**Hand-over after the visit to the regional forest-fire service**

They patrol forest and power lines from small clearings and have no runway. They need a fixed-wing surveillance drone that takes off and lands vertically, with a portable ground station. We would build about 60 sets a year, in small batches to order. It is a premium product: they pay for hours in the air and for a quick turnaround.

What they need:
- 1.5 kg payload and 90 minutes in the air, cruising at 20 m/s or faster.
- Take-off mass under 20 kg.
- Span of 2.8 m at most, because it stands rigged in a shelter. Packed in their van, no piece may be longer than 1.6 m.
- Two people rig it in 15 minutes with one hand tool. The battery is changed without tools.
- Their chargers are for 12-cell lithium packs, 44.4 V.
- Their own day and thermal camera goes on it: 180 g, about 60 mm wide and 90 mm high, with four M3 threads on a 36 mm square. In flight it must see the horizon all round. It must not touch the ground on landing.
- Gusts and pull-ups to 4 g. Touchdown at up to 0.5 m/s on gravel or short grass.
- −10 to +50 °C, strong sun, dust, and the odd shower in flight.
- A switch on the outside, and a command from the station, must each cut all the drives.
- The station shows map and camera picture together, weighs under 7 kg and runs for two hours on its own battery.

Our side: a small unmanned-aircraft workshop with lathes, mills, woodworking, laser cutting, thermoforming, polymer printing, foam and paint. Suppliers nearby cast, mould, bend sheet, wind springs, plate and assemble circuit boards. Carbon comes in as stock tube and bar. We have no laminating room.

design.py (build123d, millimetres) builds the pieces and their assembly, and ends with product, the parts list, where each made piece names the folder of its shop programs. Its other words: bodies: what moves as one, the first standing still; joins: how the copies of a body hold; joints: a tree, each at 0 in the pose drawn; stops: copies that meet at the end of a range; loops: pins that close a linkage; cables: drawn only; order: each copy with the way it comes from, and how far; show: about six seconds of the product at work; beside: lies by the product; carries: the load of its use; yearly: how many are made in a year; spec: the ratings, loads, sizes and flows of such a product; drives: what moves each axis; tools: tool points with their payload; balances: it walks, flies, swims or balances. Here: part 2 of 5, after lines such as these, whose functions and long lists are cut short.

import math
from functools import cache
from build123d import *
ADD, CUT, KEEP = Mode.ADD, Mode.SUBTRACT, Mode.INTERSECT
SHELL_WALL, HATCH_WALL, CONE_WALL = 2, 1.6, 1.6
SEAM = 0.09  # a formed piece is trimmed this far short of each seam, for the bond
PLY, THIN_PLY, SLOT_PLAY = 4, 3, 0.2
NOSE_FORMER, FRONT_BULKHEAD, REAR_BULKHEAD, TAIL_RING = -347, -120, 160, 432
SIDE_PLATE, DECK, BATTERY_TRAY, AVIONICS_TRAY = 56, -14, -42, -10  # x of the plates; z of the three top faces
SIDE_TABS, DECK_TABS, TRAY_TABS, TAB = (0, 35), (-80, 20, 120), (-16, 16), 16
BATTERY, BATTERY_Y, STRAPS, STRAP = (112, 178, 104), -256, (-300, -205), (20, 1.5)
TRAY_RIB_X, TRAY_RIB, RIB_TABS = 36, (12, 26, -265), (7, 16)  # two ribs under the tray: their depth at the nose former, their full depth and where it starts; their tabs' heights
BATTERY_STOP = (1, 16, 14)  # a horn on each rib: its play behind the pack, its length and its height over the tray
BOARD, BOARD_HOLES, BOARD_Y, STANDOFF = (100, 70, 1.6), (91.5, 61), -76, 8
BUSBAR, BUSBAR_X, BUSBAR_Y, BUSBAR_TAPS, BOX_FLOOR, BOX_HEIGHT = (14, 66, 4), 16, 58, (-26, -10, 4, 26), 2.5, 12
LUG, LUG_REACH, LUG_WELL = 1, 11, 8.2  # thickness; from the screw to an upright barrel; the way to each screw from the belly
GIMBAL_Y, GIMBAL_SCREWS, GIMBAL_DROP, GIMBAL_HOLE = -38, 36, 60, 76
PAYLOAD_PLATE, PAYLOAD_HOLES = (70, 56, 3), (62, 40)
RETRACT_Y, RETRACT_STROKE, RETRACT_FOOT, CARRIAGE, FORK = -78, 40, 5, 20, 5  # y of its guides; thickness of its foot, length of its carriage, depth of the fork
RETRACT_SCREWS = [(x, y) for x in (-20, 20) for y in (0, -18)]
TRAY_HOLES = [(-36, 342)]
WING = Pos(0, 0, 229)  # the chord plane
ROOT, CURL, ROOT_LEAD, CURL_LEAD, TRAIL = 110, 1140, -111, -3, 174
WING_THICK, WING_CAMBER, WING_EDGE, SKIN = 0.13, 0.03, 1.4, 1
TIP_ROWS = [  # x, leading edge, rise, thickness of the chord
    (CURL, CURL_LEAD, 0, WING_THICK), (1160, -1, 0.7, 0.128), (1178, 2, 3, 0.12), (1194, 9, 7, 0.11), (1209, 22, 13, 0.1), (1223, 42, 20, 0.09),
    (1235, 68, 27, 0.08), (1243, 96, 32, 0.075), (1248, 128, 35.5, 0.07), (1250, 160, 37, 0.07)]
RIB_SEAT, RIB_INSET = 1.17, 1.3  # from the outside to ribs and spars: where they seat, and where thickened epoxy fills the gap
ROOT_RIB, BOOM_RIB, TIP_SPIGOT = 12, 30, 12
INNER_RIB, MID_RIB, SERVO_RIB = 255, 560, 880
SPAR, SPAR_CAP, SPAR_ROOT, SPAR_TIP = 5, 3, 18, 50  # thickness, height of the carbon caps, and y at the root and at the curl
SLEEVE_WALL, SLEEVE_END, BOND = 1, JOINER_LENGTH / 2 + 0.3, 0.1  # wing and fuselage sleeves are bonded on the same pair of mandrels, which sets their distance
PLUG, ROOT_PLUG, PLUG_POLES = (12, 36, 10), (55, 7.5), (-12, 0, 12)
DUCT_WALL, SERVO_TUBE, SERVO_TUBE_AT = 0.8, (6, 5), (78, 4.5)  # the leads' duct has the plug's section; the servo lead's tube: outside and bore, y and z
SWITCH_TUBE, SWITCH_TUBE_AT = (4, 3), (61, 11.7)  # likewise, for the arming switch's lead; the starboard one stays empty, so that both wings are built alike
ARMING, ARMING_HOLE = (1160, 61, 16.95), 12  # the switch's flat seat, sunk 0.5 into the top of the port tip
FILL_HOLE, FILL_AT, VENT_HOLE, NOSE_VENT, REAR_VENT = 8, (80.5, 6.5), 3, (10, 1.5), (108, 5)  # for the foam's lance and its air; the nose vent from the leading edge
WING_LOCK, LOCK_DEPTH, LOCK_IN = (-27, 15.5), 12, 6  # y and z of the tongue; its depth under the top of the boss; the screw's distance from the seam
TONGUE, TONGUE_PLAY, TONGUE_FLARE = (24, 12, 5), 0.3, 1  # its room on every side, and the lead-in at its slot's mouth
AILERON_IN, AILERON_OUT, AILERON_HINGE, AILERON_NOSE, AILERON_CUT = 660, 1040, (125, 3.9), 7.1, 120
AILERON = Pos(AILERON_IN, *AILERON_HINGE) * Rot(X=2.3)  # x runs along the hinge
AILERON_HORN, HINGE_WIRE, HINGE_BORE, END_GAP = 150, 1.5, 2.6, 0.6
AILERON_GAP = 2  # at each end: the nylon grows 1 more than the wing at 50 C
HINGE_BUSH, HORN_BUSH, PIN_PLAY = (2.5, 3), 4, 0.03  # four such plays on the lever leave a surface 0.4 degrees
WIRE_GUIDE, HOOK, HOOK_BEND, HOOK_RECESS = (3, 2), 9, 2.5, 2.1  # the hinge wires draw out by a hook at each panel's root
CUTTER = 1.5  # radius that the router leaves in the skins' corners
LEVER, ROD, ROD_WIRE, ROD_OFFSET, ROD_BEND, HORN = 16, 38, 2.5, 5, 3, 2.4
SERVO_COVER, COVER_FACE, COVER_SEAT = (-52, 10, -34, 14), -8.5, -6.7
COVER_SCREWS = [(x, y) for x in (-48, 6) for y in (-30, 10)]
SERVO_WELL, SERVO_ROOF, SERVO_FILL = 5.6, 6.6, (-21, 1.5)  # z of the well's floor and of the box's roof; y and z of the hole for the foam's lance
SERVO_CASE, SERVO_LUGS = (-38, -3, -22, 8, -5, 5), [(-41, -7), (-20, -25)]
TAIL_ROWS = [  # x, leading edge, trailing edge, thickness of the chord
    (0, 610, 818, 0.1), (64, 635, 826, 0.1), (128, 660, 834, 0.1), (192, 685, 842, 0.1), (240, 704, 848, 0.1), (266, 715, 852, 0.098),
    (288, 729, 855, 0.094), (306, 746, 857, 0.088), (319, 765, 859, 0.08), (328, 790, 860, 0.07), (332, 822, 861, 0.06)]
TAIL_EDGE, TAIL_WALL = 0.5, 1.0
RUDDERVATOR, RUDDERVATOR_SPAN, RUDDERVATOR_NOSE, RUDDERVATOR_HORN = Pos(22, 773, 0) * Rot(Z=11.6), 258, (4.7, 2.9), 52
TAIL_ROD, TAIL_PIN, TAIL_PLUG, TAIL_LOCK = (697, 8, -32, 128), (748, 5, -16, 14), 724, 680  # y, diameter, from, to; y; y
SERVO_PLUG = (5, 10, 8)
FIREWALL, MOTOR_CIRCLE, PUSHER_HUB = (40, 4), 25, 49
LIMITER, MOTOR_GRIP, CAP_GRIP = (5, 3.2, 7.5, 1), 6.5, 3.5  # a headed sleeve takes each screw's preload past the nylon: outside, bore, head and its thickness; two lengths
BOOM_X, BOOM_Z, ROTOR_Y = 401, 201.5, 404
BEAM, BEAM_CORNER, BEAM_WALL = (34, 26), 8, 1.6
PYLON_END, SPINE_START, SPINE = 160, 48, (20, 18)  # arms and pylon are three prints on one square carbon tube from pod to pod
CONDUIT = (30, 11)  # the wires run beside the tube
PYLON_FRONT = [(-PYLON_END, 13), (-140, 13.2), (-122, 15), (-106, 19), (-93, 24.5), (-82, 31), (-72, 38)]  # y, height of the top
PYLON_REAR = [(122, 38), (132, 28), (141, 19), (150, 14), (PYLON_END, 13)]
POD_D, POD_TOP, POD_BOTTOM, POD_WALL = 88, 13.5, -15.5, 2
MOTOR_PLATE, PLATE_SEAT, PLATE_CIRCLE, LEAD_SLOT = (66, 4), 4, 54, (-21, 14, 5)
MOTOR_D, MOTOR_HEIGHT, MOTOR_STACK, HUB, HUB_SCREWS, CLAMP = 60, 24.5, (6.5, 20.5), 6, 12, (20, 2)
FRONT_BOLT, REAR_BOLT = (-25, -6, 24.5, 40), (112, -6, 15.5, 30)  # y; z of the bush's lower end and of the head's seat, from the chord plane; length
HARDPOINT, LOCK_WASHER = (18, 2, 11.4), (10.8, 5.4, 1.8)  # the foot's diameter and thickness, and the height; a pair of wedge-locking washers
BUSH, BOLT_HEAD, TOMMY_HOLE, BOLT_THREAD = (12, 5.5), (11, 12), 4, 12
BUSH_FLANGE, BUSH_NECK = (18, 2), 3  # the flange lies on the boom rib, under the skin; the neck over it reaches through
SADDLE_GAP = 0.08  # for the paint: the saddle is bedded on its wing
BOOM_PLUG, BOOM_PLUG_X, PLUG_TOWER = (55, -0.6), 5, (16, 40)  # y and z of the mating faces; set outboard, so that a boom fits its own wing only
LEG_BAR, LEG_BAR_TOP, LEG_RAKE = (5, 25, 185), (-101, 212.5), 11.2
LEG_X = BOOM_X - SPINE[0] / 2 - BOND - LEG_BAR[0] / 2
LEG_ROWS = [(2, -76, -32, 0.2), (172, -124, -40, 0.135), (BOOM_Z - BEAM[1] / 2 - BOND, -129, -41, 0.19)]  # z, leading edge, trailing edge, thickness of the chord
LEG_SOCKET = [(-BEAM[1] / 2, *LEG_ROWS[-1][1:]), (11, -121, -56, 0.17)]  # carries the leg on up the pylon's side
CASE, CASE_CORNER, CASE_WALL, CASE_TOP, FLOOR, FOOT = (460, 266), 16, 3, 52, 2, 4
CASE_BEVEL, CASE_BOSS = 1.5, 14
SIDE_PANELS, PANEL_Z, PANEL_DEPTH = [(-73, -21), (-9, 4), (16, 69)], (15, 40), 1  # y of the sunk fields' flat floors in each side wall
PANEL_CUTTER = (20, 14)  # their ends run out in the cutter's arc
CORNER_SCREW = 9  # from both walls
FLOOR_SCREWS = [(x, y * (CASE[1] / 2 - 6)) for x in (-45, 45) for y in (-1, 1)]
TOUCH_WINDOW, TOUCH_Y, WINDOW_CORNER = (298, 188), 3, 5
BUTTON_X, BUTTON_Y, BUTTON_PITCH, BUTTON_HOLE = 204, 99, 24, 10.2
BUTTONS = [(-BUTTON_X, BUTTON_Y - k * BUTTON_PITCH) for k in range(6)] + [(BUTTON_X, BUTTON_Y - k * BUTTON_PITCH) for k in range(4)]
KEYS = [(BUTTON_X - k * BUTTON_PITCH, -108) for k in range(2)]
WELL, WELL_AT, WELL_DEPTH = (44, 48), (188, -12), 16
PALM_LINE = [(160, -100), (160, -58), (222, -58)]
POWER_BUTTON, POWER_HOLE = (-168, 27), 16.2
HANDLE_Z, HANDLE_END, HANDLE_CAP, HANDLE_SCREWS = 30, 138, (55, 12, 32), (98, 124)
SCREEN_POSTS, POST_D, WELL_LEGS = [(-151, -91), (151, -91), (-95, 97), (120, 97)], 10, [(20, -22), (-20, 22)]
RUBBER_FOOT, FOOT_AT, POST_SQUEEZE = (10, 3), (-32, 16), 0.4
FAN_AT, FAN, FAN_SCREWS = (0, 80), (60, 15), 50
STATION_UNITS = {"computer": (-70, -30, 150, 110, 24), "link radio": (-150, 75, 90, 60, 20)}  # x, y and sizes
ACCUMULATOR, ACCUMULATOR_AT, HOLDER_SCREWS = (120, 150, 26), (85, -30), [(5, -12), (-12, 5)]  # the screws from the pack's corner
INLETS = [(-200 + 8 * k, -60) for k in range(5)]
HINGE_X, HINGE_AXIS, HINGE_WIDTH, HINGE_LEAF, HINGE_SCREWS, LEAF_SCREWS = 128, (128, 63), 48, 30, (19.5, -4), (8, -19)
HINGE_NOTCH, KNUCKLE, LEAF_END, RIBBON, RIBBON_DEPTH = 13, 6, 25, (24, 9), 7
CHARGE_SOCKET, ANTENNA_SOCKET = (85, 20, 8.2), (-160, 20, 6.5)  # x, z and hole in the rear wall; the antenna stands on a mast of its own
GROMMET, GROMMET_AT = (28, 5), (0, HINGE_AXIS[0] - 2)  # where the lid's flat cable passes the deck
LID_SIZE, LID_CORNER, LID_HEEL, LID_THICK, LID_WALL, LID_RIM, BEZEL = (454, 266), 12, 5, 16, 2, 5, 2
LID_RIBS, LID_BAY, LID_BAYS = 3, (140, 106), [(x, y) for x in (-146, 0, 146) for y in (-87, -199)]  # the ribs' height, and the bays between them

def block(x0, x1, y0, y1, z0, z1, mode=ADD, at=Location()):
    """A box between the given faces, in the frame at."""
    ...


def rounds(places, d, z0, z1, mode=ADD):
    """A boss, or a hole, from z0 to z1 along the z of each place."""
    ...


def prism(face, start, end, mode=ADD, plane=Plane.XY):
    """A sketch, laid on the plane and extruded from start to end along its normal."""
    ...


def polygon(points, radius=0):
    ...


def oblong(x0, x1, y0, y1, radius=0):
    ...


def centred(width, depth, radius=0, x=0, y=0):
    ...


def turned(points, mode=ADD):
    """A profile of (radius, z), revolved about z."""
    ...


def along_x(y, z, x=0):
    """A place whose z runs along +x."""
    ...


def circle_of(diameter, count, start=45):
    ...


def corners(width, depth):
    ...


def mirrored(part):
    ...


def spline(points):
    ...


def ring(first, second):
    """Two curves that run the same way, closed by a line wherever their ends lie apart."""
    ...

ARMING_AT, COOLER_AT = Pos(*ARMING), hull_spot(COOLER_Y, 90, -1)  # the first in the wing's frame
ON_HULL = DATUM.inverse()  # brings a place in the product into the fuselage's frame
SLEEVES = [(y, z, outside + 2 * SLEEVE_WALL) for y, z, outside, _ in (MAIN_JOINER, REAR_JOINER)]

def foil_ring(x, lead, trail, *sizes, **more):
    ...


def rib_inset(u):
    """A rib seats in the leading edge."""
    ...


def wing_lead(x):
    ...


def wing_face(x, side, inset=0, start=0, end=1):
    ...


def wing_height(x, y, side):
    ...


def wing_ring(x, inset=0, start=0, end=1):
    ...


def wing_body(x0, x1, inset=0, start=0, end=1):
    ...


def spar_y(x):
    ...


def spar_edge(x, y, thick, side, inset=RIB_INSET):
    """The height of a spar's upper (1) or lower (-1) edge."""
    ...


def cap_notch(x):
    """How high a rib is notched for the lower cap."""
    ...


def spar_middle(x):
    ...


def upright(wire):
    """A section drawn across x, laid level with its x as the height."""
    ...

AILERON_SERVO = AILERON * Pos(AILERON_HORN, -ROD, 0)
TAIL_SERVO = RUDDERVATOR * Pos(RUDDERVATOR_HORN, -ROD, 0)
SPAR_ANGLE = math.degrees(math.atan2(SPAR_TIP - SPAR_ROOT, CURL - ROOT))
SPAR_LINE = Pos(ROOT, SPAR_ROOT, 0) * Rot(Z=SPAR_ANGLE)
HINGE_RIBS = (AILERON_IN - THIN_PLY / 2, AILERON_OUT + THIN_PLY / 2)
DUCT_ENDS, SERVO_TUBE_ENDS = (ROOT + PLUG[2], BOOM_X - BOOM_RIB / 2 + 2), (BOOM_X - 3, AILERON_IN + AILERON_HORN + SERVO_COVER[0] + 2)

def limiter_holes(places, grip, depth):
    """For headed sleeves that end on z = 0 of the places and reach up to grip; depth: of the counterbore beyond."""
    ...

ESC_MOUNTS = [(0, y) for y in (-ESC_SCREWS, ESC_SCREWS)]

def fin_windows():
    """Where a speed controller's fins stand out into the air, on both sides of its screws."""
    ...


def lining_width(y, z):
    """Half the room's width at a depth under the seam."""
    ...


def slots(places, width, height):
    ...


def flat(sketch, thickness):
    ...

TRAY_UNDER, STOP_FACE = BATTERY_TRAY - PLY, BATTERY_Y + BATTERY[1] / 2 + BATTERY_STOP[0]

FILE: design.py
@cache
def make_side_plate():
    """Hangs the bulkheads, and with them battery and payload, on the joiners' sleeves."""
    front, rear, bottom = FRONT_BULKHEAD + PLY / 2, REAR_BULKHEAD - PLY / 2, DECK - 12
    with BuildSketch() as sketch:
        add(polygon([(front, bottom), (rear, bottom), (rear, 54), (20, 72), (front, 72)]))
        with Locations(*[(y, z) for y in (FRONT_BULKHEAD, REAR_BULKHEAD) for z in SIDE_TABS]):
            Rectangle(PLY, TAB)
        for y, z, d in SLEEVES:
            centre = (ON_HULL * WING * Pos(0, y, z)).position
            with Locations((centre.Y, centre.Z)):
                Circle(d / 2 + BOND, mode=CUT)
        for window in ((-100, -56, 22, 58), (-44, -2, DECK + 3, 22), (28, 82, 8, 55), (112, 144, 0, 40)):
            add(oblong(*window, 8), mode=CUT)
        slots([(y, DECK - PLY / 2) for y in DECK_TABS], TAB, PLY)
    return flat(sketch, PLY)


GIMBAL_MOUNTS = [(x, GIMBAL_Y + y) for x, y in corners(GIMBAL_SCREWS, GIMBAL_SCREWS)]
BOARD_MOUNTS = [(x, BOARD_Y + y) for x, y in corners(*BOARD_HOLES)]
PAYLOAD_MOUNTS = [(x, GIMBAL_Y + y) for x, y in corners(*PAYLOAD_HOLES)]
LUG_SCREWS = [(x, y) for x in (BUSBAR_X, -BUSBAR_X) for y in BUSBAR_TAPS]
RETRACT_MOUNTS = [(x, RETRACT_Y + y) for x, y in RETRACT_SCREWS]
GIMBAL_LEAD = (-42, -16)


@cache
def make_payload_deck():
    half = SIDE_PLATE - PLY / 2
    with BuildSketch() as sketch:
        add(oblong(-half, half, FRONT_BULKHEAD + PLY / 2, REAR_BULKHEAD - PLY / 2))
        with Locations(*[(0, y) for y in DECK_TABS]):
            Rectangle(2 * half + 2 * PLY, TAB)
        for places, d in ((BOARD_MOUNTS + RETRACT_MOUNTS, 3.4), ([GIMBAL_LEAD], 14), ([(x, BUSBAR_Y + y) for x, y in LUG_SCREWS], LUG_WELL)):
            with Locations(*places):
                Circle(d / 2, mode=CUT)
        add(oblong(-36, 36, 118, 148, 10), mode=CUT)
    return flat(sketch, PLY)


@cache
def make_payload_plate():
    """Lies on the retract's fork, and comes out through the belly with the camera and its dampers."""
    with BuildSketch() as sketch:
        add(centred(*PAYLOAD_PLATE[:2], 5))
        for places, d in ((corners(GIMBAL_SCREWS, GIMBAL_SCREWS), 3.4), (corners(*PAYLOAD_HOLES), 3), ([(0, 0)], 28)):
            with Locations(*places):
                Circle(d / 2, mode=CUT)
    return flat(sketch, PAYLOAD_PLATE[2])


@cache
def make_battery_tray():
    half, front, rear = BATTERY[0] / 2, NOSE_FORMER + PLY / 2, FRONT_BULKHEAD - PLY / 2
    with BuildSketch() as sketch:
        add(polygon([(half - 10, front), (half, front + 25), (half, rear), (-half, rear), (-half, front + 25), (10 - half, front)]))
        with Locations(*[(x, y) for x in TRAY_TABS for y in (NOSE_FORMER, FRONT_BULKHEAD)]):
            Rectangle(TAB, PLY)
        add(oblong(-24, 24, -278, -227, 12), mode=CUT)
        slots([(x, STOP_FACE + BATTERY_STOP[1] / 2) for x in (-TRAY_RIB_X, TRAY_RIB_X)], PLY, BATTERY_STOP[1])
    return flat(sketch, PLY)


@cache
def make_tray_rib():
    """Carries the pack from former to bulkhead, at 3 MPa for each g. Its notches keep the straps in place, and its horn stops the pack behind, as the former does ahead."""
    front, rear, (shallow, deep, knee), (_, length, height) = NOSE_FORMER + PLY / 2, FRONT_BULKHEAD - PLY / 2, TRAY_RIB, BATTERY_STOP
    with BuildSketch() as sketch:
        add(polygon([(front, 0), (front, -shallow), (knee, -deep), (rear, -deep), (rear, 0)]))
        add(polygon([(STOP_FACE, 0), (STOP_FACE + length, 0), (STOP_FACE + length, PLY + height), (STOP_FACE + 3, PLY + height), (STOP_FACE, PLY + height - 4)]))
        for y, tab in zip((NOSE_FORMER, FRONT_BULKHEAD), RIB_TABS):
            add(centred(PLY, tab, 0, y, -tab / 2))
        for y in STRAPS:
            add(centred(STRAP[0] + 2, 2 * (STRAP[1] + 1), 1, y), mode=CUT)
    return flat(sketch, PLY)


@cache
def make_avionics_tray():
    front, rear = REAR_BULKHEAD + PLY / 2, TAIL_RING - 1
    edge = [(lining_width(y, AVIONICS_TRAY - THIN_PLY), y) for y in (front + (rear - front) * k / 6 for k in range(7))]
    with BuildSketch() as sketch:
        add(polygon(edge + [(-x, y) for x, y in edge[::-1]]))
        with Locations(*TRAY_HOLES):
            Circle(7, mode=CUT)
        add(oblong(-12, 12, 230, 294, 10), mode=CUT)
    return flat(sketch, THIN_PLY)


@cache
def make_busbar_box():
    """Keeps the two bars apart, each in two cradles over its lugs."""
    width, length, thick = BUSBAR
    across, ledge = 2 * BUSBAR_X + width + 6, BOX_FLOOR + LUG
    with BuildPart() as part:
        for y0, y1 in (BUSBAR_TAPS[:2], BUSBAR_TAPS[2:]):
            block(-across / 2, across / 2, y0 + 5.5, y1 - 5.5, 0, ledge + thick)
        for x in (-BUSBAR_X, BUSBAR_X):
            prism(centred(width + 2 * BOND, length, 0, x), ledge, 20, CUT)
        prism(centred(across, length + 6, 3), 0, BOX_FLOOR)
        block(-1, 1, -length / 2, length / 2, 0, BOX_HEIGHT - BOND)
        rounds(LUG_SCREWS, LUG_WELL, 0, BOX_FLOOR, CUT)
    return part.part


@cache
def make_busbar_cover():
    """A hood over bars and lugs; only insulated leads come out of it."""
    wall, across, along = 1.2, 2 * (BUSBAR_X + LUG_REACH + 5), 2 * (BUSBAR_TAPS[-1] + 19)
    with BuildPart() as part:
        prism(centred(across + 2 * wall, along + 2 * wall, 3 + wall), 0, BOX_HEIGHT + wall)
        prism(centred(across, along, 3), 0, BOX_HEIGHT, CUT)
        for x in (-BUSBAR_X, BUSBAR_X):
            block(x - 4, x + 4, -along, along, 0, BOX_HEIGHT - 1, CUT)
            rounds([(x + LUG_REACH, BUSBAR_TAPS[1]), (x - LUG_REACH, BUSBAR_TAPS[2])], 7, 0, 2 * BOX_HEIGHT, CUT)
    return part.part


@cache
def make_busbar():
    with BuildPart() as part:
        prism(centred(*BUSBAR[:2], 2), 0, BUSBAR[2])
        rounds([(0, y) for y in BUSBAR_TAPS], 4, 0, BUSBAR[2], CUT)
    return part.part


@cache
def make_power_board():
    with BuildPart() as part:
        prism(centred(*BOARD[:2], 3), 0, BOARD[2])
        rounds(corners(*BOARD_HOLES), 3.2, 0, BOARD[2], CUT)
    return part.part


# ================================================================ Wing

def cover_outline(grown, radius):
    x0, x1, y0, y1 = SERVO_COVER
    return oblong(x0 - grown, x1 + grown, y0 - grown, y1 + grown, radius)


def skin_openings(side):
    """What the router cuts from the port skin on that side, in plan."""
    with BuildSketch() as sketch:
        add(oblong(AILERON_IN, AILERON_OUT, AILERON_CUT, TRAIL + 10, CUTTER + 0.5))
        with Locations(*[(BOOM_X, bolt[0]) for bolt in (FRONT_BOLT, REAR_BOLT)]):
            Circle(BUSH[0] / 2 + 0.2)
        if side < 0:
            add(centred(PLUG_TOWER[0] + 1, PLUG_TOWER[1] + 1, 5, BOOM_X + BOOM_PLUG_X, BOOM_PLUG[0]))
            add(Pos(AILERON_SERVO.position.X, AILERON_SERVO.position.Y + 0.3) * cover_outline(0.5, 4.5))
    return sketch.sketch


def wing_skin(side):
    def band(x):
        """The sheet turns in at the trailing edge, and meets the other skin there."""
        outer, inner = wing_face(x, side), wing_face(x, side, SKIN, 0, 1 - SKIN / (TRAIL - wing_lead(x)))
        edge = [outer[-1], Vector(x, outer[-1].Y, 0), Vector(x, inner[-1].Y, 0), inner[-1]]
        return Wire([spline(outer), *(Edge.make_line(a, b) for a, b in zip(edge, edge[1:])), spline(inner[::-1]), Edge.make_line(inner[0], outer[0])])

    with BuildPart() as part:
        add(Solid.make_loft([band(ROOT), band(CURL)], ruled=True))
        block(ROOT + SEAM, CURL - SEAM, ROOT_LEAD - 1, TRAIL + 1, side * SEAM, side * 40, KEEP)
        prism(skin_openings(side), -40, 40, CUT)
    return part.part


@cache
def make_port_upper_skin():
    return wing_skin(1)


@cache
def make_port_lower_skin():
    return wing_skin(-1)


@cache
def make_starboard_upper_skin():
    return mirrored(make_port_upper_skin())


@cache
def make_starboard_lower_skin():
    return mirrored(make_port_lower_skin())


@cache
def wing_tip():
    """Curls up and sweeps back to a point; a piece of its own, on a spigot in the skins"""
    section = lambda x, lead, rise, thick, **more: foil_ring(x, lead, TRAIL, thick, WING_CAMBER, WING_EDGE * thick / WING_THICK, rise=rise, **more)
    with BuildPart() as part:
        add(Solid.make_loft([section(*row) for row in TIP_ROWS]))
        add(wing_body(CURL - TIP_SPIGOT, CURL + 1, rib_inset, 0, 0.88))
        add(Solid.make_loft([wing_ring(CURL - TIP_SPIGOT - 2, RIB_INSET + 1.5, 0.04, 0.76),
                             *(section(*row, inset=RIB_INSET + 1, start=0.04, end=0.76) for row in TIP_ROWS[1:5])]), mode=CUT)
    return part.part


@cache
def make_port_wing_tip():
    """Holds the arming switch in a flat seat, out of the propellers' reach"""
    with BuildPart() as part:
        add(wing_tip())
        rounds([ARMING_AT], 17, 0, 5, CUT)
        rounds([ARMING_AT], ARMING_HOLE, -6, 2, CUT)
        rounds([ARMING_AT], ARMING_HOLE + 4, -10, -SHELL_WALL, CUT)
    return part.part


@cache
def make_starboard_wing_tip():
    return mirrored(wing_tip())


def rib_outline(x):
    """The room between the skins at x, laid flat with the chord along x; a thin rib seats over twice the length."""
    return Face(ring(*([Vector(p.Y, p.Z) for p in wing_face(x, side, lambda u: rib_inset(u / 2), 0, 0.91)] for side in (1, -1))))


def rib_window(x, front, shrunk=0):
    """A rib's lightening hole ahead of the spar or behind it."""
    y0, y1 = (wing_lead(x) + 22, -22 if x < BOOM_X else spar_y(x) - 10) if front else (spar_y(x) + 10, 82 if x < BOOM_X else 100)
    y = (y0 + y1) / 2
    length, depth = y1 - y0 - 2 * shrunk, min(wing_height(x, at, 1) - wing_height(x, at, -1) for at in (y0, y1)) - 11 - 2 * shrunk
    return centred(length, depth, min(depth, length) / 2 - 0.5, y, (wing_height(x, y, 1) + wing_height(x, y, -1)) / 2 - 0.5)


def nose_vent(x):
    return wing_lead(x) + NOSE_VENT[0], NOSE_VENT[1]


def rib_sketch(x):
    """A rib with its lightening holes, which lie in line for the foam's lance, two vents, and notches for the spar and its lower cap"""
    spar = spar_y(x)
    with BuildSketch() as sketch:
        add(rib_outline(x + THIN_PLY / 2))
        width = SPAR + SLOT_PLAY + THIN_PLY * math.tan(math.radians(SPAR_ANGLE))
        for z0, z1 in ((spar_middle(x), 40), (-40, cap_notch(x))):
            add(oblong(spar - width / 2, spar + width / 2, z0, z1), mode=CUT)
        add([rib_window(x, front) for front in (True, False)], mode=CUT)
        if x > BOOM_X:  # the switch lead's tube lies in a notch over the rear hole
            (y, z), half = SWITCH_TUBE_AT, SWITCH_TUBE[0] / 2 + BOND
            add(oblong(y - half, y + half, 5, z + half, half - 0.1), mode=CUT)
        with Locations(nose_vent(x), REAR_VENT):
            Circle(VENT_HOLE / 2, mode=CUT)
    return sketch.sketch


def sleeve_holes():
    for y, z, d in SLEEVES:
        with Locations((y, z)):
            Circle(d / 2 + BOND, mode=CUT)


def fill_hole():
    with Locations(FILL_AT):
        Circle(FILL_HOLE / 2, mode=CUT)


def guide_hole():
    with Locations(AILERON_HINGE):
        Circle(WIRE_GUIDE[0] / 2 + BOND, mode=CUT)


@cache
def make_root_rib():
    """Holds the sleeves, the plug, the lock's tongue and the hinge wire's hook"""
    with BuildSketch() as sketch:
        add(rib_outline(ROOT + ROOT_RIB))
        sleeve_holes()
        add(centred(PLUG[1] + 2 * BOND, PLUG[0] + 2 * BOND, 3, *ROOT_PLUG), mode=CUT)
        add(centred(TONGUE[1] + 2 * BOND, TONGUE[2] + 2 * BOND, 0, *WING_LOCK), mode=CUT)
        add(oblong(-90, -42, -3, 13, 6), mode=CUT)
        fill_hole()
        guide_hole()
    y, z = AILERON_HINGE
    with BuildPart() as part:
        prism(sketch.sketch, -ROOT_RIB / 2, ROOT_RIB / 2)
        for face in (-ROOT_RIB / 2, ROOT_RIB / 2 - HOOK_RECESS):  # one in each face, so that it serves both wings
            prism(oblong(y - HOOK - 3, y + 2, z - 2, z + 2, 1.5), face, face + HOOK_RECESS, CUT)
    return part.part


@cache
def make_inner_rib():
    with BuildSketch() as sketch:
        add(rib_sketch(INNER_RIB))
        sleeve_holes()
        fill_hole()
        guide_hole()
    return flat(sketch, THIN_PLY)


@cache
def make_mid_rib():
    with BuildSketch() as sketch:
        add(rib_sketch(MID_RIB))
        guide_hole()
    return flat(sketch, THIN_PLY)


def hinge_rib(x):
    with BuildSketch() as sketch:
        add(rib_sketch(x))
        with Locations(AILERON_HINGE):
            Circle(HINGE_BORE / 2, mode=CUT)
    return flat(sketch, THIN_PLY)


@cache
def make_inner_hinge_rib():
    return hinge_rib(HINGE_RIBS[0])


@cache
def make_outer_hinge_rib():
    return hinge_rib(HINGE_RIBS[1])


REAR_SPAR = AILERON_HINGE[0] - AILERON_NOSE - 1 - THIN_PLY / 2


@cache
def make_servo_rib():
    with BuildSketch() as sketch:
        add(rib_sketch(SERVO_RIB))
        add(oblong(REAR_SPAR - THIN_PLY / 2, TRAIL, -20, 30), mode=CUT)
    return flat(sketch, THIN_PLY)


def boom_rib_window(shrunk=0):
    return oblong(-64 + shrunk, -38 - shrunk, -2 + shrunk, 12 - shrunk, 5 - shrunk)


def flange_seat(bolt):
    """The height at which a bush's flange lies on the boom rib."""
    return bolt[2] - LOCK_WASHER[2] - BUSH_NECK - BUSH_FLANGE[1]


def duct_section(grown):
    return centred(PLUG[1] + 2 * grown, PLUG[0] + 2 * grown, 3 + grown, *ROOT_PLUG)


@cache
def make_lead_duct():
    """Keeps the foam off the leads from the root's plug to the boom rib"""
    half = (DUCT_ENDS[1] - DUCT_ENDS[0]) / 2
    with BuildPart() as part:
        prism(duct_section(0) - duct_section(-DUCT_WALL), -half, half)
    return part.part


@cache
def make_port_boom_rib():
    """Takes the boom's two bushes and its socket; the sleeves end in it, and the lead duct and the tubes for the servo's and the switch's leads in a closed chamber over the socket"""
    half = BOOM_RIB / 2
    with BuildPart() as part:
        add(Pos(-BOOM_X, 0, 0) * wing_body(BOOM_X - half, BOOM_X + half, rib_inset, 0, 0.86))
        for y, z, d in SLEEVES:
            rounds([along_x(y, z)], d + 2 * BOND, -half - 1, SLEEVE_END - BOOM_X, CUT)
        for bolt in (FRONT_BOLT, REAR_BOLT):
            rounds([(0, bolt[0])], BUSH[0] + 2 * BOND, -20, 40, CUT)
            rounds([(0, bolt[0])], BUSH_FLANGE[0] + 2 * BOND, flange_seat(bolt), 40, CUT)
        for z0, z1 in ((spar_middle(BOOM_X), 40), (-40, cap_notch(BOOM_X))):
            block(-20, 20, -SPAR / 2 - BOND, SPAR / 2 + BOND, z0, z1, CUT, Pos(0, spar_y(BOOM_X), 0) * Rot(Z=SPAR_ANGLE))
        rounds([along_x(*AILERON_HINGE)], WIRE_GUIDE[0] + 2 * BOND, -half - 1, half + 1, CUT)
        y, z = BOOM_PLUG
        prism(centred(PLUG_TOWER[0] + 0.6, PLUG_TOWER[1] + 0.6, 5, BOOM_PLUG_X, y), -20, z, CUT)
        prism(centred(PLUG[0] + 2 * BOND, PLUG[1] + 2 * BOND, 3, BOOM_PLUG_X, y), z, z + PLUG[2], CUT)
        wall, reach, floor = DUCT_ENDS[1] - BOOM_X, PLUG[1] / 2 - 2, SERVO_TUBE_AT[1] - SERVO_TUBE[0] / 2
        prism(duct_section(BOND), -half - 1, wall, CUT, Plane.YZ)
        block(wall, BOOM_PLUG_X + PLUG[0] / 2 - 1, y - reach, y + reach, floor, z + PLUG[2] + 7, CUT)
        block(wall, SERVO_TUBE_ENDS[0] - BOOM_X, y, SERVO_TUBE_AT[0] + SERVO_TUBE[1] / 2, floor, floor + SERVO_TUBE[0] - 0.5, CUT)
        rounds([along_x(*SERVO_TUBE_AT)], SERVO_TUBE[0] + 2 * BOND, SERVO_TUBE_ENDS[0] - BOOM_X, half + 1, CUT)
        rounds([along_x(*SWITCH_TUBE_AT)], SWITCH_TUBE[0] + 2 * BOND, BOOM_PLUG_X + PLUG[0] / 2 - 2, half + 1, CUT)
        prism(boom_rib_window(), -half - 1, half + 1, CUT, Plane.YZ)
        rounds([along_x(*nose_vent(BOOM_X))], VENT_HOLE, -half - 1, half + 1, CUT)
    return part.part


@cache
def make_starboard_boom_rib():
    return mirrored(make_port_boom_rib())


def spar_run(x):
    return (x - ROOT) / math.cos(math.radians(SPAR_ANGLE))


def spar_line(side, depth):
    """At a depth inside the main spar's upper or lower edge, which seats on the skin at its inner end."""
    first, last = ROOT + ROOT_RIB + 0.15, CURL - TIP_SPIGOT - 0.2
    stations = [first + (last - first) * k / 6 for k in range(7)]
    return [(spar_run(x), spar_edge(x, spar_y(x), SPAR, side, depth + (RIB_SEAT if x == first else RIB_INSET))) for x in stations]


@cache
def make_main_spar():
    """The web between the caps; it drops into the ribs' notches"""
    with BuildSketch() as sketch:
        add(polygon(spar_line(-1, SPAR_CAP) + spar_line(1, SPAR_CAP)[::-1]))
        for x, thick in [(x, THIN_PLY) for x in (INNER_RIB, MID_RIB, SERVO_RIB, *HINGE_RIBS)] + [(BOOM_X, BOOM_RIB)]:
            add(oblong(spar_run(x) - thick / 2 - SLOT_PLAY, spar_run(x) + thick / 2 + SLOT_PLAY, -20, spar_middle(x)), mode=CUT)
    return flat(sketch, SPAR)


@cache
def make_spar_cap(side):
    """Unbroken from root to curl; at 4 g it bears 140 MPa beyond the joiner's end"""
    with BuildSketch() as sketch:
        add(polygon(spar_line(side, 0) + spar_line(side, SPAR_CAP)[::-1]))
    return flat(sketch, SPAR)


@cache
def make_rear_spar():
    """Closes the wing ahead of the aileron, and seats on both skins at its inner end"""
    def edge(side, seat=SKIN + BOND):
        stations = ((AILERON_IN, seat), (AILERON_IN + 30, seat), (AILERON_IN + 50, RIB_INSET), (AILERON_OUT, RIB_INSET))
        return [(x, spar_edge(x, REAR_SPAR, THIN_PLY, side, inset)) for x, inset in stations]

    with BuildSketch() as sketch:
        add(polygon(edge(-1) + edge(1)[::-1]))
    return flat(sketch, THIN_PLY)


def servo_box(grown):
    """The outside of a wing servo's box: a frame, and a hood over the well."""
    with BuildPart() as part:
        prism(cover_outline(4 + grown, 6 + grown), -20, 1 + grown)
        prism(cover_outline(grown - 1, 1 + grown), 0, SERVO_ROOF + grown)
        block(SERVO_COVER[0] - 4 - grown, SERVO_COVER[0] + 2, -26 - grown, -4 + grown, 0, SERVO_ROOF + grown)  # round the tube and the lance's hole
    return part.part


def wing_core(front):
    """Rigid foam ahead of the spar or behind it. It bonds both skins and the leading edge's seam: the skins wrinkle at 17 MPa,
    where heat and 4 g give them 8. The closed wing stands on end in its jig, without its tip, and a lance of 6 meters one shot into each bay as it is drawn back:
    through the root rib, the open tip and the servo's box, whose hole is then plugged. The air leaves by the ribs' vents and behind their tails"""
    first, last, hand = ROOT + ROOT_RIB + BOND, CURL - TIP_SPIGOT - BOND, -1 if front else 1
    ribs = [(x, THIN_PLY, 0.91, [rib_window(x, front, 2 * BOND)]) for x in (INNER_RIB, MID_RIB, SERVO_RIB, *HINGE_RIBS)] + [(BOOM_X, BOOM_RIB, 0.86, [boom_rib_window(2 * BOND)])]
    with BuildPart() as part:
        add(wing_body(first, last, SKIN + BOND / 2, 0, 0.98))
        block(-10, 1100, hand * (SPAR / 2 + BOND), hand * 200, -40, 40, KEEP, SPAR_LINE)
        for x, thick, share, windows in ribs:
            tail = wing_lead(x) + share * (TRAIL - wing_lead(x)) + 0.5
            prism(oblong(ROOT_LEAD, tail, -40, 40) - windows, x - thick / 2 - BOND, x + thick / 2 + BOND, CUT, Plane.YZ)
        y, z, d = SLEEVES[not front]
        rounds([along_x(y, z)], d + 2 * BOND, ROOT, BOOM_X, CUT)
        if not front:
            rounds([along_x(*AILERON_HINGE)], WIRE_GUIDE[0] + 2 * BOND, ROOT, AILERON_OUT + 12, CUT)
            block(AILERON_IN - 1, AILERON_OUT + 1, REAR_SPAR - THIN_PLY / 2 - BOND, TRAIL, -40, 40, CUT)
            add(AILERON_SERVO * servo_box(BOND), mode=CUT)
            prism(duct_section(BOND), *DUCT_ENDS, CUT, Plane.YZ)
            rounds([along_x(*SERVO_TUBE_AT)], SERVO_TUBE[0] + 2 * BOND, *SERVO_TUBE_ENDS, CUT)
            rounds([along_x(*SWITCH_TUBE_AT)], SWITCH_TUBE[0] + 2 * BOND, BOOM_X, CURL, CUT)
    return part.part


@cache
def make_port_nose_core():
    return wing_core(True)


@cache
def make_port_rear_core():
    return wing_core(False)


@cache
def make_starboard_nose_core():
    return mirrored(make_port_nose_core())


@cache
def make_starboard_rear_core():
    return mirrored(make_port_rear_core())


def servo_bay():
    """The well that a servo lies in, and the recess and pilot holes for its cover."""
    x0, x1, y0, y1 = SERVO_COVER
    with BuildPart() as part:
        prism(cover_outline(0.3, 4.3), -20, COVER_SEAT)
        block(x0 + 7, x1 - 7, y0 + 2, y1 - 2, -20, SERVO_WELL)
        block(x0 + 2, x1 - 2, y0 + 7, y1 - 7, -20, SERVO_WELL)
        rounds(COVER_SCREWS, 1.7, -20, 0)
    return part.part

@cache
def make_port_servo_frame():
    """A closed box, bonded on the lower skin round the servo's opening; it keeps the foam out of the well"""
    x = AILERON_SERVO.position.X
    bed = lambda inset: AILERON_SERVO.inverse() * wing_body(x - 70, x + 30, inset, 0, 0.9)
    with BuildPart() as land:
        block(-60, 20, 10, 20, -12, 0)
        add(bed(RIB_SEAT), mode=KEEP)
    with BuildPart() as part:
        add([bed(RIB_INSET), land.part])
        add(servo_box(0), mode=KEEP)
        rounds(COVER_SCREWS, 6, COVER_SEAT, 0)
        add(servo_bay(), mode=CUT)
        rounds([AILERON_SERVO.inverse() * along_x(*SERVO_TUBE_AT)], SERVO_TUBE[0] + 2 * BOND, SERVO_TUBE_ENDS[0], SERVO_TUBE_ENDS[1] + 1, CUT)
        rounds([along_x(*SERVO_FILL)], FILL_HOLE - 1, SERVO_COVER[0] - 5, SERVO_COVER[0] + 3, CUT)
    return part.part


@cache
def make_starboard_servo_frame():
    return mirrored(make_port_servo_frame())


@cache
def make_port_servo_cover():
    """The servo is screwed to it, and comes out with it"""
    with BuildPart() as part:
        prism(cover_outline(0, 4), COVER_FACE, COVER_SEAT)
        rounds(SERVO_LUGS, 5.4, COVER_SEAT, -0.75)
        for x in (-32, -9):
            block(x - 1, x + 1, -20, 6, COVER_SEAT, SERVO_CASE[4])
        rounds(SERVO_LUGS, 1.7, COVER_SEAT, 0, CUT)
        rounds(COVER_SCREWS, 2.5, COVER_FACE, 0, CUT)
        prism(centred(3.6, 19, 1.5), COVER_FACE, 0, CUT)
    return part.part


@cache
def make_starboard_servo_cover():
    return mirrored(make_port_servo_cover())


def flap_features(span, gap, noses, horn):
    """A control surface's round nose, its horn, the hole for its hinge wire, which slots part into knuckles, and the seats of its three bushes."""
    with BuildPart() as nose:
        for share in (0, 0.5, 1):
            with BuildSketch(Plane.YZ.offset(gap + share * (span - 2 * gap))):
                Circle(noses[0] + share * (noses[1] - noses[0]))
        loft()
        block(-1, span + 1, 0, 20, -20, 20, CUT)
    add(nose.part)
    prism(polygon([(0.5, -1), (-3.2, -LEVER), (3, -LEVER - 1), (18, -1)]), horn - HORN / 2, horn + HORN / 2, plane=Plane.YZ)
    rounds([along_x(0, -LEVER, horn)], HORN_BUSH + 4, -HORN / 2, HORN / 2)
    rounds([along_x(0, -LEVER, horn)], HORN_BUSH + BOND, -HORN, HORN, CUT)
    rounds([along_x(0, 0, x) for x in (gap, span - gap)], HINGE_BORE, -HINGE_BUSH[1], HINGE_BUSH[1], CUT)
    rounds([along_x(0, 0)], HINGE_WIRE + 0.3, 0, span, CUT)
    for x0, x1 in ((8, horn), (horn, span - 8)):
        bays = round((x1 - x0) / 50)
        for k in range(bays):
            block(x0 + (x1 - x0) * k / bays + 5, x0 + (x1 - x0) * (k + 1) / bays - 5, -10, 1.2, -1.2, 1.2, CUT)


@cache
def make_port_aileron():
    span = AILERON_OUT - AILERON_IN
    with BuildPart() as part:
        add(AILERON.inverse() * wing_body(AILERON_IN + AILERON_GAP, AILERON_OUT - AILERON_GAP, 0, 0.6))
        block(-1, span + 1, -60, 0, -30, 30, CUT)
        flap_features(span, AILERON_GAP, (AILERON_NOSE, AILERON_NOSE), AILERON_HORN)
        for x0, x1 in ((14, AILERON_HORN - 8), (AILERON_HORN + 8, span - 14)):  # hollow
            prism(polygon([(-4.5, -3), (-1, -5.6), (36, -5.7), (36, -2.8), (-1, 5.8), (-4.5, 3)]), x0, x1, CUT, Plane.YZ)
        rounds([along_x(8, -0.5, x) for x in (0, span)], 5, -15, 15, CUT)  # let the powder out
    return part.part


@cache
def make_starboard_aileron():
    return mirrored(make_port_aileron())


@cache
def make_lock_tongue():
    length, width, thick = TONGUE
    with BuildPart() as part:
        prism(centred(length, width, 2, length / 2 - LOCK_IN), -thick / 2, thick / 2)
        rounds([(0, 0)], 4, -thick, thick, CUT)
    return part.part


def rod(d, length, bore=0):
    """Round stock along x, about its middle."""
    with BuildPart() as part:
        rounds([along_x(0, 0)], d, -length / 2, length / 2)
        if bore:
            rounds([along_x(0, 0)], bore, -length, length, CUT)
    return part.part


AILERON_HOOK, TAIL_HOOK = ROOT + 1, -21.8  # x along each hinge
AILERON_WIRE, TAIL_WIRE = AILERON_OUT + THIN_PLY + 4 - AILERON_HOOK, RUDDERVATOR_SPAN + 33
GUIDE_ENDS = (ROOT + 4, AILERON_IN - THIN_PLY)
ROD_TIP = HORN / 2 + 3  # how far the rod's threaded ends stand past the levers' middle


def hinge_wire(length):
    """Its hook is shut in when the panel is on the aircraft."""
    with BuildPart() as part:
        with BuildLine() as path:
            FilletPolyline((0, -HOOK), (0, 0), (length, 0), radius=HOOK_BEND)
        with BuildSketch(Plane.XZ.offset(HOOK)):
            Circle(HINGE_WIRE / 2)
        sweep(path=path.line)
    return part.part


@cache
def make_aileron_wire():
    return hinge_wire(AILERON_WIRE)


@cache
def make_ruddervator_wire():
    return hinge_wire(TAIL_WIRE)


@cache
def make_push_rod():
    """Both ends are bent the same way and threaded M2.5 for their nuts."""
    with BuildPart() as part:
        with BuildLine() as path:
            FilletPolyline((-ROD_TIP, 0), (ROD_OFFSET, 0), (ROD_OFFSET, ROD), (-ROD_TIP, ROD), radius=ROD_BEND)
        with BuildSketch(Plane.YZ.offset(-ROD_TIP)):
            Circle(ROD_WIRE / 2)
        sweep(path=path.line)
    return part.part


# ================================================================ Tail panels

@cache
def tail_body():
    return Solid.make_loft([foil_ring(*row, edge=TAIL_EDGE) for row in TAIL_ROWS])


@cache
def make_port_tail_panel():
    """Hollow, with two ribs across the room, sockets for its rod, pin, plug and tongue, and a bay for its servo."""
    clear = [nose + 0.5 for nose in RUDDERVATOR_NOSE]
    with BuildPart() as room:
        add(Solid.make_loft([foil_ring(x, lead, trail, thick, edge=TAIL_EDGE, inset=TAIL_WALL, start=0.03, end=0.72)
                             for x, lead, trail, thick in (TAIL_ROWS[0], TAIL_ROWS[4])], ruled=True))
        block(-1, 15, 600, 850, -20, 20, CUT)
        for x in (TAIL_ROD[3], 185):
            block(x, x + 1.5, 600, 775, -20, 20, CUT)
        block(0, TAIL_ROD[3], TAIL_ROD[0] - 5.2, TAIL_ROD[0] + 5.2, -5.2, 5.2, CUT)
        block(0, TAIL_ROD[3], TAIL_ROD[0] - 0.6, TAIL_ROD[0] + 0.6, -20, 20, CUT)
    with BuildPart() as part:
        add(tail_body())
        add(room.part, mode=CUT)
        rounds([along_x(655, 0)], 8, -1, 20, CUT)  # lets the powder out
        prism(TAIL_SERVO * cover_outline(1.5, 5.5), COVER_SEAT, -1, plane=Plane.XY)
        add(TAIL_SERVO * servo_bay(), mode=CUT)
        prism(RUDDERVATOR * polygon([(0, -clear[0]), (RUDDERVATOR_SPAN, -clear[1]), (RUDDERVATOR_SPAN, 80), (0, 80)]), -20, 20, CUT)
        rounds([RUDDERVATOR * along_x(0, 0)], HINGE_WIRE + 0.3, -30, TAIL_HOOK + TAIL_WIRE + 0.4, CUT)
        rounds([RUDDERVATOR * along_x(0, 0)], HINGE_BORE, -HINGE_BUSH[1], RUDDERVATOR_SPAN + HINGE_BUSH[1], CUT)
        rounds([RUDDERVATOR * along_x(0, 0)], 3.4, -30, TAIL_HOOK + HOOK_BEND, CUT)
        block(-30, TAIL_HOOK + HOOK_RECESS - 1, -HOOK - 3, 1.5, -1.5, 1.5, CUT, RUDDERVATOR)
        for y, d, _, end in (TAIL_ROD, TAIL_PIN):
            rounds([along_x(y, 0)], d + BOND, -1, end, CUT)
        prism(centred(SERVO_PLUG[1] + 2 * BOND, SERVO_PLUG[0] + 2 * BOND, 0, TAIL_PLUG), -1, SERVO_PLUG[2], CUT, Plane.YZ)
        rounds([along_x(TAIL_PLUG, 0)], 4.8, 0, 38, CUT)
        prism(centred(TONGUE[1] + 2 * BOND, TONGUE[2] + 2 * BOND, 0, TAIL_LOCK), -1, TONGUE[0] - 2 * LOCK_IN, CUT, Plane.YZ)
    return part.part


@cache
def make_starboard_tail_panel():
    return mirrored(make_port_tail_panel())


@cache
def make_port_ruddervator():
    with BuildPart() as part:
        add(RUDDERVATOR.inverse() * tail_body())
        block(END_GAP, RUDDERVATOR_SPAN - END_GAP, 0, 80, -20, 20, KEEP)
        flap_features(RUDDERVATOR_SPAN, END_GAP, RUDDERVATOR_NOSE, RUDDERVATOR_HORN)
    return part.part


@cache
def make_starboard_ruddervator():
    return mirrored(make_port_ruddervator())


# ================================================================ Booms

def beam_ring(y, top=BEAM[1] / 2, width=BEAM[0], inset=0):
    outline = oblong(inset - width / 2, width / 2 - inset, inset - BEAM[1] / 2, top - inset, BEAM_CORNER - inset)
    return (Plane.XZ.offset(-y) * outline).face().outer_wire()


def pod_profile(inset):
    top, bottom, flank = POD_TOP - inset, POD_BOTTOM + inset, POD_D / 2 - inset
    with BuildSketch() as sketch:
        add(oblong(0, flank, bottom, top))
        fillet(sketch.vertices().group_by(Axis.X)[-1].sort_by(Axis.Y)[-1], 10 - inset)
        fillet(sketch.vertices().group_by(Axis.X)[-1].sort_by(Axis.Y)[0], 17 - inset)
    return Plane.XZ * sketch.sketch


PLATE_SCREWS = circle_of(PLATE_CIRCLE, 4)
ARM_LENGTH, CHANNEL = ROTOR_Y - PYLON_END, SPINE[0] / 2 + BOND
LEG_BAR_AT = Pos(0, *LEG_BAR_TOP) * Rot(X=LEG_RAKE)


@cache
def make_boom_arm():
    """A round pod for one motor and its controller, on a hollow beam that runs toward +y."""
    with BuildPart() as part:
        revolve(pod_profile(0), Axis.Z)
        add(Solid.make_loft([beam_ring(y, width=width) for y, width in ((22, 54), (38, 42), (54, 36), (70, BEAM[0]))]))
        extrude(Face(beam_ring(70)), ARM_LENGTH - 70, dir=(0, 1, 0))
        revolve(pod_profile(POD_WALL), Axis.Z, mode=CUT)
        for y0, y1 in ((72, 148), (156, ARM_LENGTH - 12)):  # between the collars that hold the spine
            extrude(Face(beam_ring(y0, inset=BEAM_WALL)), y1 - y0, dir=(0, 1, 0), mode=CUT)
        block(-CHANNEL, CHANNEL, SPINE_START - 0.5, ARM_LENGTH, -CHANNEL, CHANNEL, CUT)
        prism(centred(*CONDUIT, 1.5), -ARM_LENGTH, -30, CUT, Plane.XZ)
        prism(centred(CONDUIT[0], 12, 3, 0, -3), 2 - SPINE_START, -30, CUT, Plane.XZ)
        rounds([(0, 0)], MOTOR_PLATE[0] + 4, PLATE_SEAT - 2, POD_TOP - 1)
        rounds([(0, 0)], MOTOR_PLATE[0] - 7, 0, POD_TOP, CUT)
        rounds(PLATE_SCREWS, 10.2, POD_BOTTOM + 1, PLATE_SEAT)
        rounds([(0, 0)], MOTOR_PLATE[0] + 0.4, PLATE_SEAT, POD_TOP, CUT)
        limiter_holes([Pos(x, y, PLATE_SEAT) * Rot(X=180) for x, y in PLATE_SCREWS], MOTOR_GRIP, 15)
        rounds(ESC_MOUNTS, 3.4, POD_BOTTOM, 0, CUT)
        for window in fin_windows():  # they also drain the pod
            prism(window, POD_BOTTOM, POD_BOTTOM + POD_WALL + 1, CUT)
    return part.part


def leg_bar_seat(at):
    thick, width, length = LEG_BAR
    block(-thick / 2 - BOND, thick / 2 + BOND, -width / 2 - BOND, width / 2 + BOND, -length - 0.5, 0, CUT, at * LEG_BAR_AT)


@cache
def make_port_pylon():
    """The boom's middle, saddled under the wing. The spine runs through it and shuts the two hardpoints in; the leg's bar is bonded in a socket, flat on the spine's side."""
    wing = Pos(-BOOM_X, 0, WING.position.Z - BOOM_Z)
    chord_plane, front, rear = wing.position.Z, PYLON_FRONT[-1], PYLON_REAR[0]
    bolts, plug, plug_face = [(0, bolt[0]) for bolt in (FRONT_BOLT, REAR_BOLT)], (BOOM_PLUG_X, BOOM_PLUG[0]), chord_plane + BOOM_PLUG[1]
    with BuildPart() as room:
        extrude(Face(beam_ring(20 - PYLON_END, inset=2)), 2 * PYLON_END - 40, dir=(0, 1, 0))
        prism(polygon([(-100, 0), (112, 0), (112, 19), (30, 15.5), (-50, 15.5), (-80, 17), (-100, 10)]), 2.5 - BEAM[0] / 2, BEAM[0] / 2 - 2.5, plane=Plane.YZ)
        for y0, y1 in ((LEG_BAR_TOP[0] - 22, LEG_BAR_TOP[0] + 26), *((y - 13, y + 13) for _, y in bolts)):
            block(-20, CHANNEL, y0, y1, -20, 30, CUT)
    with BuildPart() as part:
        for rows in (PYLON_FRONT, PYLON_REAR):
            add(Solid.make_loft([beam_ring(*row) for row in rows]))
        extrude(Face(beam_ring(*front)), rear[0] - front[0], dir=(0, 1, 0))
        add(Pos(X=LEG_X - BOOM_X) * Solid.make_loft([upright(foil_ring(*row)) for row in LEG_SOCKET], ruled=True))
        block(-30, 30, -PYLON_END, PYLON_END, chord_plane - 1, 50, CUT)
        add(wing * wing_body(BOOM_X - 30, BOOM_X + 30, -SADDLE_GAP), mode=CUT)
        add(room.part, mode=CUT)
        prism(centred(*PLUG_TOWER, 5, *plug), plug_face - PLUG[2] - 1, plug_face - 0.2)  # enters the wing before the pins do
        chamfer(part.faces().sort_by(Axis.Z)[-1].edges(), 0.8)
        prism(centred(PLUG[0] + 2 * BOND, PLUG[1] + 2 * BOND, 3, *plug), CHANNEL, 40, CUT)
        block(-CHANNEL, CHANNEL, -PYLON_END, PYLON_END, -CHANNEL, CHANNEL, CUT)
        prism(oblong(0, CONDUIT[0] / 2 - 0.2, -CONDUIT[1] / 2, CONDUIT[1] / 2, 1.5), -PYLON_END, PYLON_END, CUT, Plane.XZ)
        rounds(bolts, HARDPOINT[0] + 2 * BOND, -20, CHANNEL + HARDPOINT[1], CUT)
        rounds(bolts, BUSH[0] + 2 * BOND, 0, 40, CUT)
        rounds(bolts, BUSH[0] + 0.6, chord_plane + REAR_BOLT[1] - 0.5, 40, CUT)
        leg_bar_seat(Pos(LEG_X - BOOM_X, 0, -BOOM_Z))
    return part.part


@cache
def make_starboard_pylon():
    return mirrored(make_port_pylon())


@cache
def make_leg():
    """With its bar it buckles at 2,300 N, five times the load of a touchdown at 0.5 m/s."""
    _, toe, heel, _ = LEG_ROWS[0]
    with BuildPart() as part:
        add(Solid.make_loft([upright(foil_ring(*row)) for row in LEG_ROWS], ruled=True))
        prism(oblong(-6, 6, toe - 6, heel + 3, 5.5), 0, 3)
        leg_bar_seat(Location())
        rounds([LEG_BAR_AT], 4, -2 * LEG_BAR[2], -LEG_BAR[2], CUT)  # lets powder and spare glue out
    return part.part


@cache
def make_boom_hardpoint():
    """Its foot lies between the spine and the pylon's roof; the bolt draws its top against the wing's bush, metal on metal"""
    (foot, thick, height), barrel = HARDPOINT, BUSH[0] / 2
    with BuildPart() as part:
        turned([(2.5, 0), (foot / 2, 0), (foot / 2, thick), (barrel, thick), (barrel, height - 0.5), (barrel - 0.5, height), (2.5, height)])
    return part.part


@cache
def make_motor_plate():
    diameter, thick = MOTOR_PLATE
    with BuildPart() as part:
        rounds([(0, 0)], diameter, 0, thick)
        rounds(circle_of(MOTOR_CIRCLE, 4), 3.4, 0, thick, CUT)
        rounds(PLATE_SCREWS, 3, 0, thick, CUT)
        rounds([(0, 0)], 12, 0, thick, CUT)
        with BuildSketch():
            with Locations((0, LEAD_SLOT[0])):
                SlotOverall(*LEAD_SLOT[1:])
        extrude(amount=thick, mode=CUT)
    return part.part


HUB_HOLES = [(x, 0) for x in (-HUB_SCREWS / 2, HUB_SCREWS / 2)]


@cache
def make_propeller_clamp():
    with BuildPart() as part:
        rounds([(0, 0)], CLAMP[0], 0, CLAMP[1])
        rounds(HUB_HOLES, 3.2, 0, CLAMP[1], CUT)
        rounds([(0, 0)], 4.2, 0, CLAMP[1], CUT)
    return part.part


def bush(bolt):
    """The bolt draws it against the boom's hardpoint, and so shuts the wing's rib in between its flange and the pylon's saddle.
    A touchdown that rolls the leg with 31 N m puts 9 MPa under the flange"""
    outside, bore, length = BUSH[0] / 2, BUSH[1] / 2, bolt[2] - bolt[1] - LOCK_WASHER[2]
    rim, under = BUSH_FLANGE[0] / 2, flange_seat(bolt) - bolt[1]
    with BuildPart() as part:
        turned([(bore, 0), (outside, 0), (outside, under), (rim, under), (rim, length - BUSH_NECK), (outside, length - BUSH_NECK),
                (outside, length - 0.5), (outside - 0.5, length), (bore, length)])
    return part.part


def boom_bolt(bolt):
    """M5, with a cross hole in its head for a tommy bar."""
    (head, height), length = BOLT_HEAD, bolt[3]
    with BuildPart() as part:
        turned([(0, -length), (2, -length), (2.5, 0.5 - length), (2.5, 0), (head / 2, 0), (head / 2, height), (0, height)])
        rounds([Pos(0, 0, height / 2) * Rot(Y=90)], TOMMY_HOLE, -head, head, CUT)
    return part.part


@cache
def make_front_bush():
    return bush(FRONT_BOLT)


@cache
def make_rear_bush():
    return bush(REAR_BOLT)


@cache
def make_front_boom_bolt():
    return boom_bolt(FRONT_BOLT)


@cache
def make_rear_boom_bolt():
    return boom_bolt(REAR_BOLT)


# ================================================================ Ground station

CASE_BOTTOM, DECK_UNDER, CASE_FRONT = FOOT + FLOOR, CASE_TOP - CASE_WALL, -CASE[1] / 2
GUARD_SCREWS = corners(CASE[0] - 2 * CORNER_SCREW, CASE[1] - 2 * CORNER_SCREW)
CASE_TAPS, CASE_TAP_DEPTH = GUARD_SCREWS + FLOOR_SCREWS, 8
DECK_SCREWS = [(side * HINGE_X + x, HINGE_AXIS[0] + HINGE_SCREWS[1]) for side in (1, -1) for x in (-HINGE_SCREWS[0], HINGE_SCREWS[0])]
LID_SCREWS = [(side * HINGE_X + x, LEAF_SCREWS[1]) for side in (1, -1) for x in (-LEAF_SCREWS[0], LEAF_SCREWS[0])]
UNIT_TAPS = {name: tuple((side * (width / 2 - 10), 0) for side in (-1, 1)) for name, (_, _, width, _, _) in STATION_UNITS.items()}
UNIT_SCREWS = [(x + tap, y) for name, (x, y, *_) in STATION_UNITS.items() for tap, _ in UNIT_TAPS[name]]
HOLDERS = [Pos(*ACCUMULATOR_AT) * Rot(Z=turn) * Pos(ACCUMULATOR[0] / 2, ACCUMULATOR[1] / 2) for turn in (0, 180)]
HOLDER_MOUNTS = [tuple((holder * Pos(x, y)).position)[:2] for holder in HOLDERS for x, y in HOLDER_SCREWS]
FAN_MOUNTS = [(FAN_AT[0] + x, FAN_AT[1] + y) for x, y in corners(FAN_SCREWS, FAN_SCREWS)]
PROP_SCREWS = SCREEN_POSTS + [(WELL_AT[0] + x, WELL_AT[1] + y) for x, y in WELL_LEGS]
SCREEN_BACK = DECK_UNDER - 8
FRONT_HOLES = [(*POWER_BUTTON, POWER_HOLE)] + [(side * x, HANDLE_Z, 3.2) for side in (1, -1) for x in HANDLE_SCREWS]
LID_FACE, LID_BACK, LID_TOE = BEZEL - LID_THICK / 2, LID_THICK / 2, LID_HEEL - LID_SIZE[1]
REAR_HOLES, LID_FLOOR = [CHARGE_SOCKET, ANTENNA_SOCKET], LID_BACK - LID_WALL - LID_RIBS
PALM_GROOVE, PANEL_X = (2, 0.5), (CASE[0] + PANEL_CUTTER[0]) / 2 - PANEL_DEPTH


def on_front(x, z):
    """A place on the case's front wall, with z pointing out of it."""
    return Pos(x, CASE_FRONT, z) * Rot(X=90)


def on_rear(x, z):
    return Pos(x, -CASE_FRONT, z) * Rot(X=-90)


def case_pocket():
    with BuildSketch() as sketch:
        add(centred(CASE[0] - 2 * CASE_WALL, CASE[1] - 2 * CASE_WALL))
        with Locations(*[(math.copysign(CASE[0] / 2, x), math.copysign(CASE[1] / 2, y)) for x, y in GUARD_SCREWS]):
            Circle(CASE_BOSS + 6, mode=CUT)
        with Locations(*[(x, math.copysign(CASE[1] / 2, y)) for x, y in FLOOR_SCREWS]):
            Circle(CASE_BOSS - 3, mode=CUT)
        fillet(sketch.vertices(), 7)
    return sketch.sketch


def deck_openings():
    return [centred(*TOUCH_WINDOW, WINDOW_CORNER, 0, TOUCH_Y), centred(*WELL, 7, *WELL_AT)]


@cache
def make_station_case():
    """Deck and walls in one, open underneath."""
    (x0, y0), (x1, y1), (x2, y2) = PALM_LINE
    width, depth = PALM_GROOVE
    with BuildPart() as part:
        prism(centred(*CASE, CASE_CORNER), CASE_BOTTOM, CASE_TOP)
        chamfer(part.edges().group_by(Axis.Z)[-1], CASE_BEVEL)
        prism(case_pocket(), 0, DECK_UNDER, CUT)
        for outline in deck_openings():
            prism(outline, DECK_UNDER, CASE_TOP, CUT)
        with BuildSketch(Plane.XY.offset(CASE_TOP)):
            with Locations(((x0 + x1) / 2, (y0 + y1) / 2)):
                SlotCenterToCenter(y1 - y0, width, 90)
            with Locations(((x1 + x2) / 2, (y1 + y2) / 2)):
                SlotCenterToCenter(x2 - x1, width)
        extrude(amount=-depth, mode=CUT)
        with BuildSketch(Plane.XY.offset(CASE_TOP)):
            with Locations(GROMMET_AT):
                SlotOverall(*GROMMET)
        extrude(amount=-CASE_WALL, mode=CUT)
        with BuildSketch(Plane.XY.offset(PANEL_Z[0])):
            for start, end in SIDE_PANELS:
                with Locations(*[(side * PANEL_X, (start + end) / 2) for side in (1, -1)]):
                    SlotCenterToCenter(end - start, PANEL_CUTTER[0], 90)
        extrude(amount=PANEL_Z[1] - PANEL_Z[0], mode=CUT)
        rounds(BUTTONS + KEYS, BUTTON_HOLE, DECK_UNDER, CASE_TOP, CUT)
        rounds(DECK_SCREWS, 3.4, DECK_UNDER, CASE_TOP, CUT)
        rounds(CASE_TAPS, 3, CASE_BOTTOM, CASE_BOTTOM + CASE_TAP_DEPTH, CUT)
        rounds(CASE_TAPS, 2.5, CASE_BOTTOM, CASE_BOTTOM + CASE_TAP_DEPTH + 2, CUT)
        for x, z, d in FRONT_HOLES:
            rounds([on_front(x, z)], d, -CASE_WALL, 0, CUT)
        for x, z, d in REAR_HOLES:
            rounds([on_rear(x, z)], d, -CASE_WALL, 0, CUT)
    return part.part


@cache
def make_station_floor():
    """Carries computer, radio, battery and fan"""
    with BuildSketch() as sketch:
        add(centred(*CASE, CASE_CORNER))
        with Locations(*CASE_TAPS, *FAN_MOUNTS, *UNIT_SCREWS, *HOLDER_MOUNTS, *PROP_SCREWS):
            Circle(1.7, mode=CUT)
        with Locations(*INLETS):
            SlotOverall(70, 4, 90, mode=CUT)
        with Locations(FAN_AT):
            with GridLocations(8, 1, 5, 1):
                SlotOverall(40, 4, 90, mode=CUT)
    return flat(sketch, FLOOR)


@cache
def make_accumulator_holder():
    """Cups a corner of the pack, which lies toward -x and -y"""
    with BuildPart() as part:
        prism(polygon([(9, 9), (-18, 9), (-18, -4), (-4, -18), (9, -18)], 2), 0, ACCUMULATOR[2] + 2)
        prism(oblong(-40, 0, -40, 0, 4), 0, ACCUMULATOR[2], CUT)
        rounds(HOLDER_SCREWS, 2.3, 0, 10, CUT)
    return part.part


@cache
def make_screen_post():
    """Backs the edge of the touch screen's frame from the floor, through a squeezed rubber pad"""
    with BuildPart() as part:
        rounds([(0, 0)], POST_D, 0, SCREEN_BACK - CASE_BOTTOM - RUBBER_FOOT[1] + POST_SQUEEZE)
        rounds([(0, 0)], 2.3, 0, 10, CUT)
    return part.part


def lid_outline():
    """The lid in plan, with a notch for each hinge."""
    with BuildSketch() as sketch:
        add(oblong(-LID_SIZE[0] / 2, LID_SIZE[0] / 2, LID_TOE, LID_HEEL, LID_CORNER))
        for side in (1, -1):
            add(oblong(side * HINGE_X - HINGE_WIDTH / 2 - 1.5, side * HINGE_X + HINGE_WIDTH / 2 + 1.5, -HINGE_NOTCH, 20, 3.5), mode=CUT)
    return sketch.sketch


def lid_pocket():
    side, heel, step = LID_SIZE[0] / 2 - LID_RIM, LID_HEEL - LID_RIM, -HINGE_NOTCH - LID_RIM
    inner, outer = (HINGE_X + way * (HINGE_WIDTH / 2 + 1.5 + LID_RIM) for way in (-1, 1))
    half = [(side, LID_TOE + LID_RIM), (side, heel), (outer, heel), (outer, step), (inner, step), (inner, heel)]
    return polygon(half + [(-x, y) for x, y in half[::-1]], 7)


def leaf_seats():
    return [oblong(x - HINGE_LEAF / 2 - 0.2, x + HINGE_LEAF / 2 + 0.2, -LEAF_END - 4, 4 - HINGE_NOTCH, 3.5) for x in (HINGE_X, -HINGE_X)]
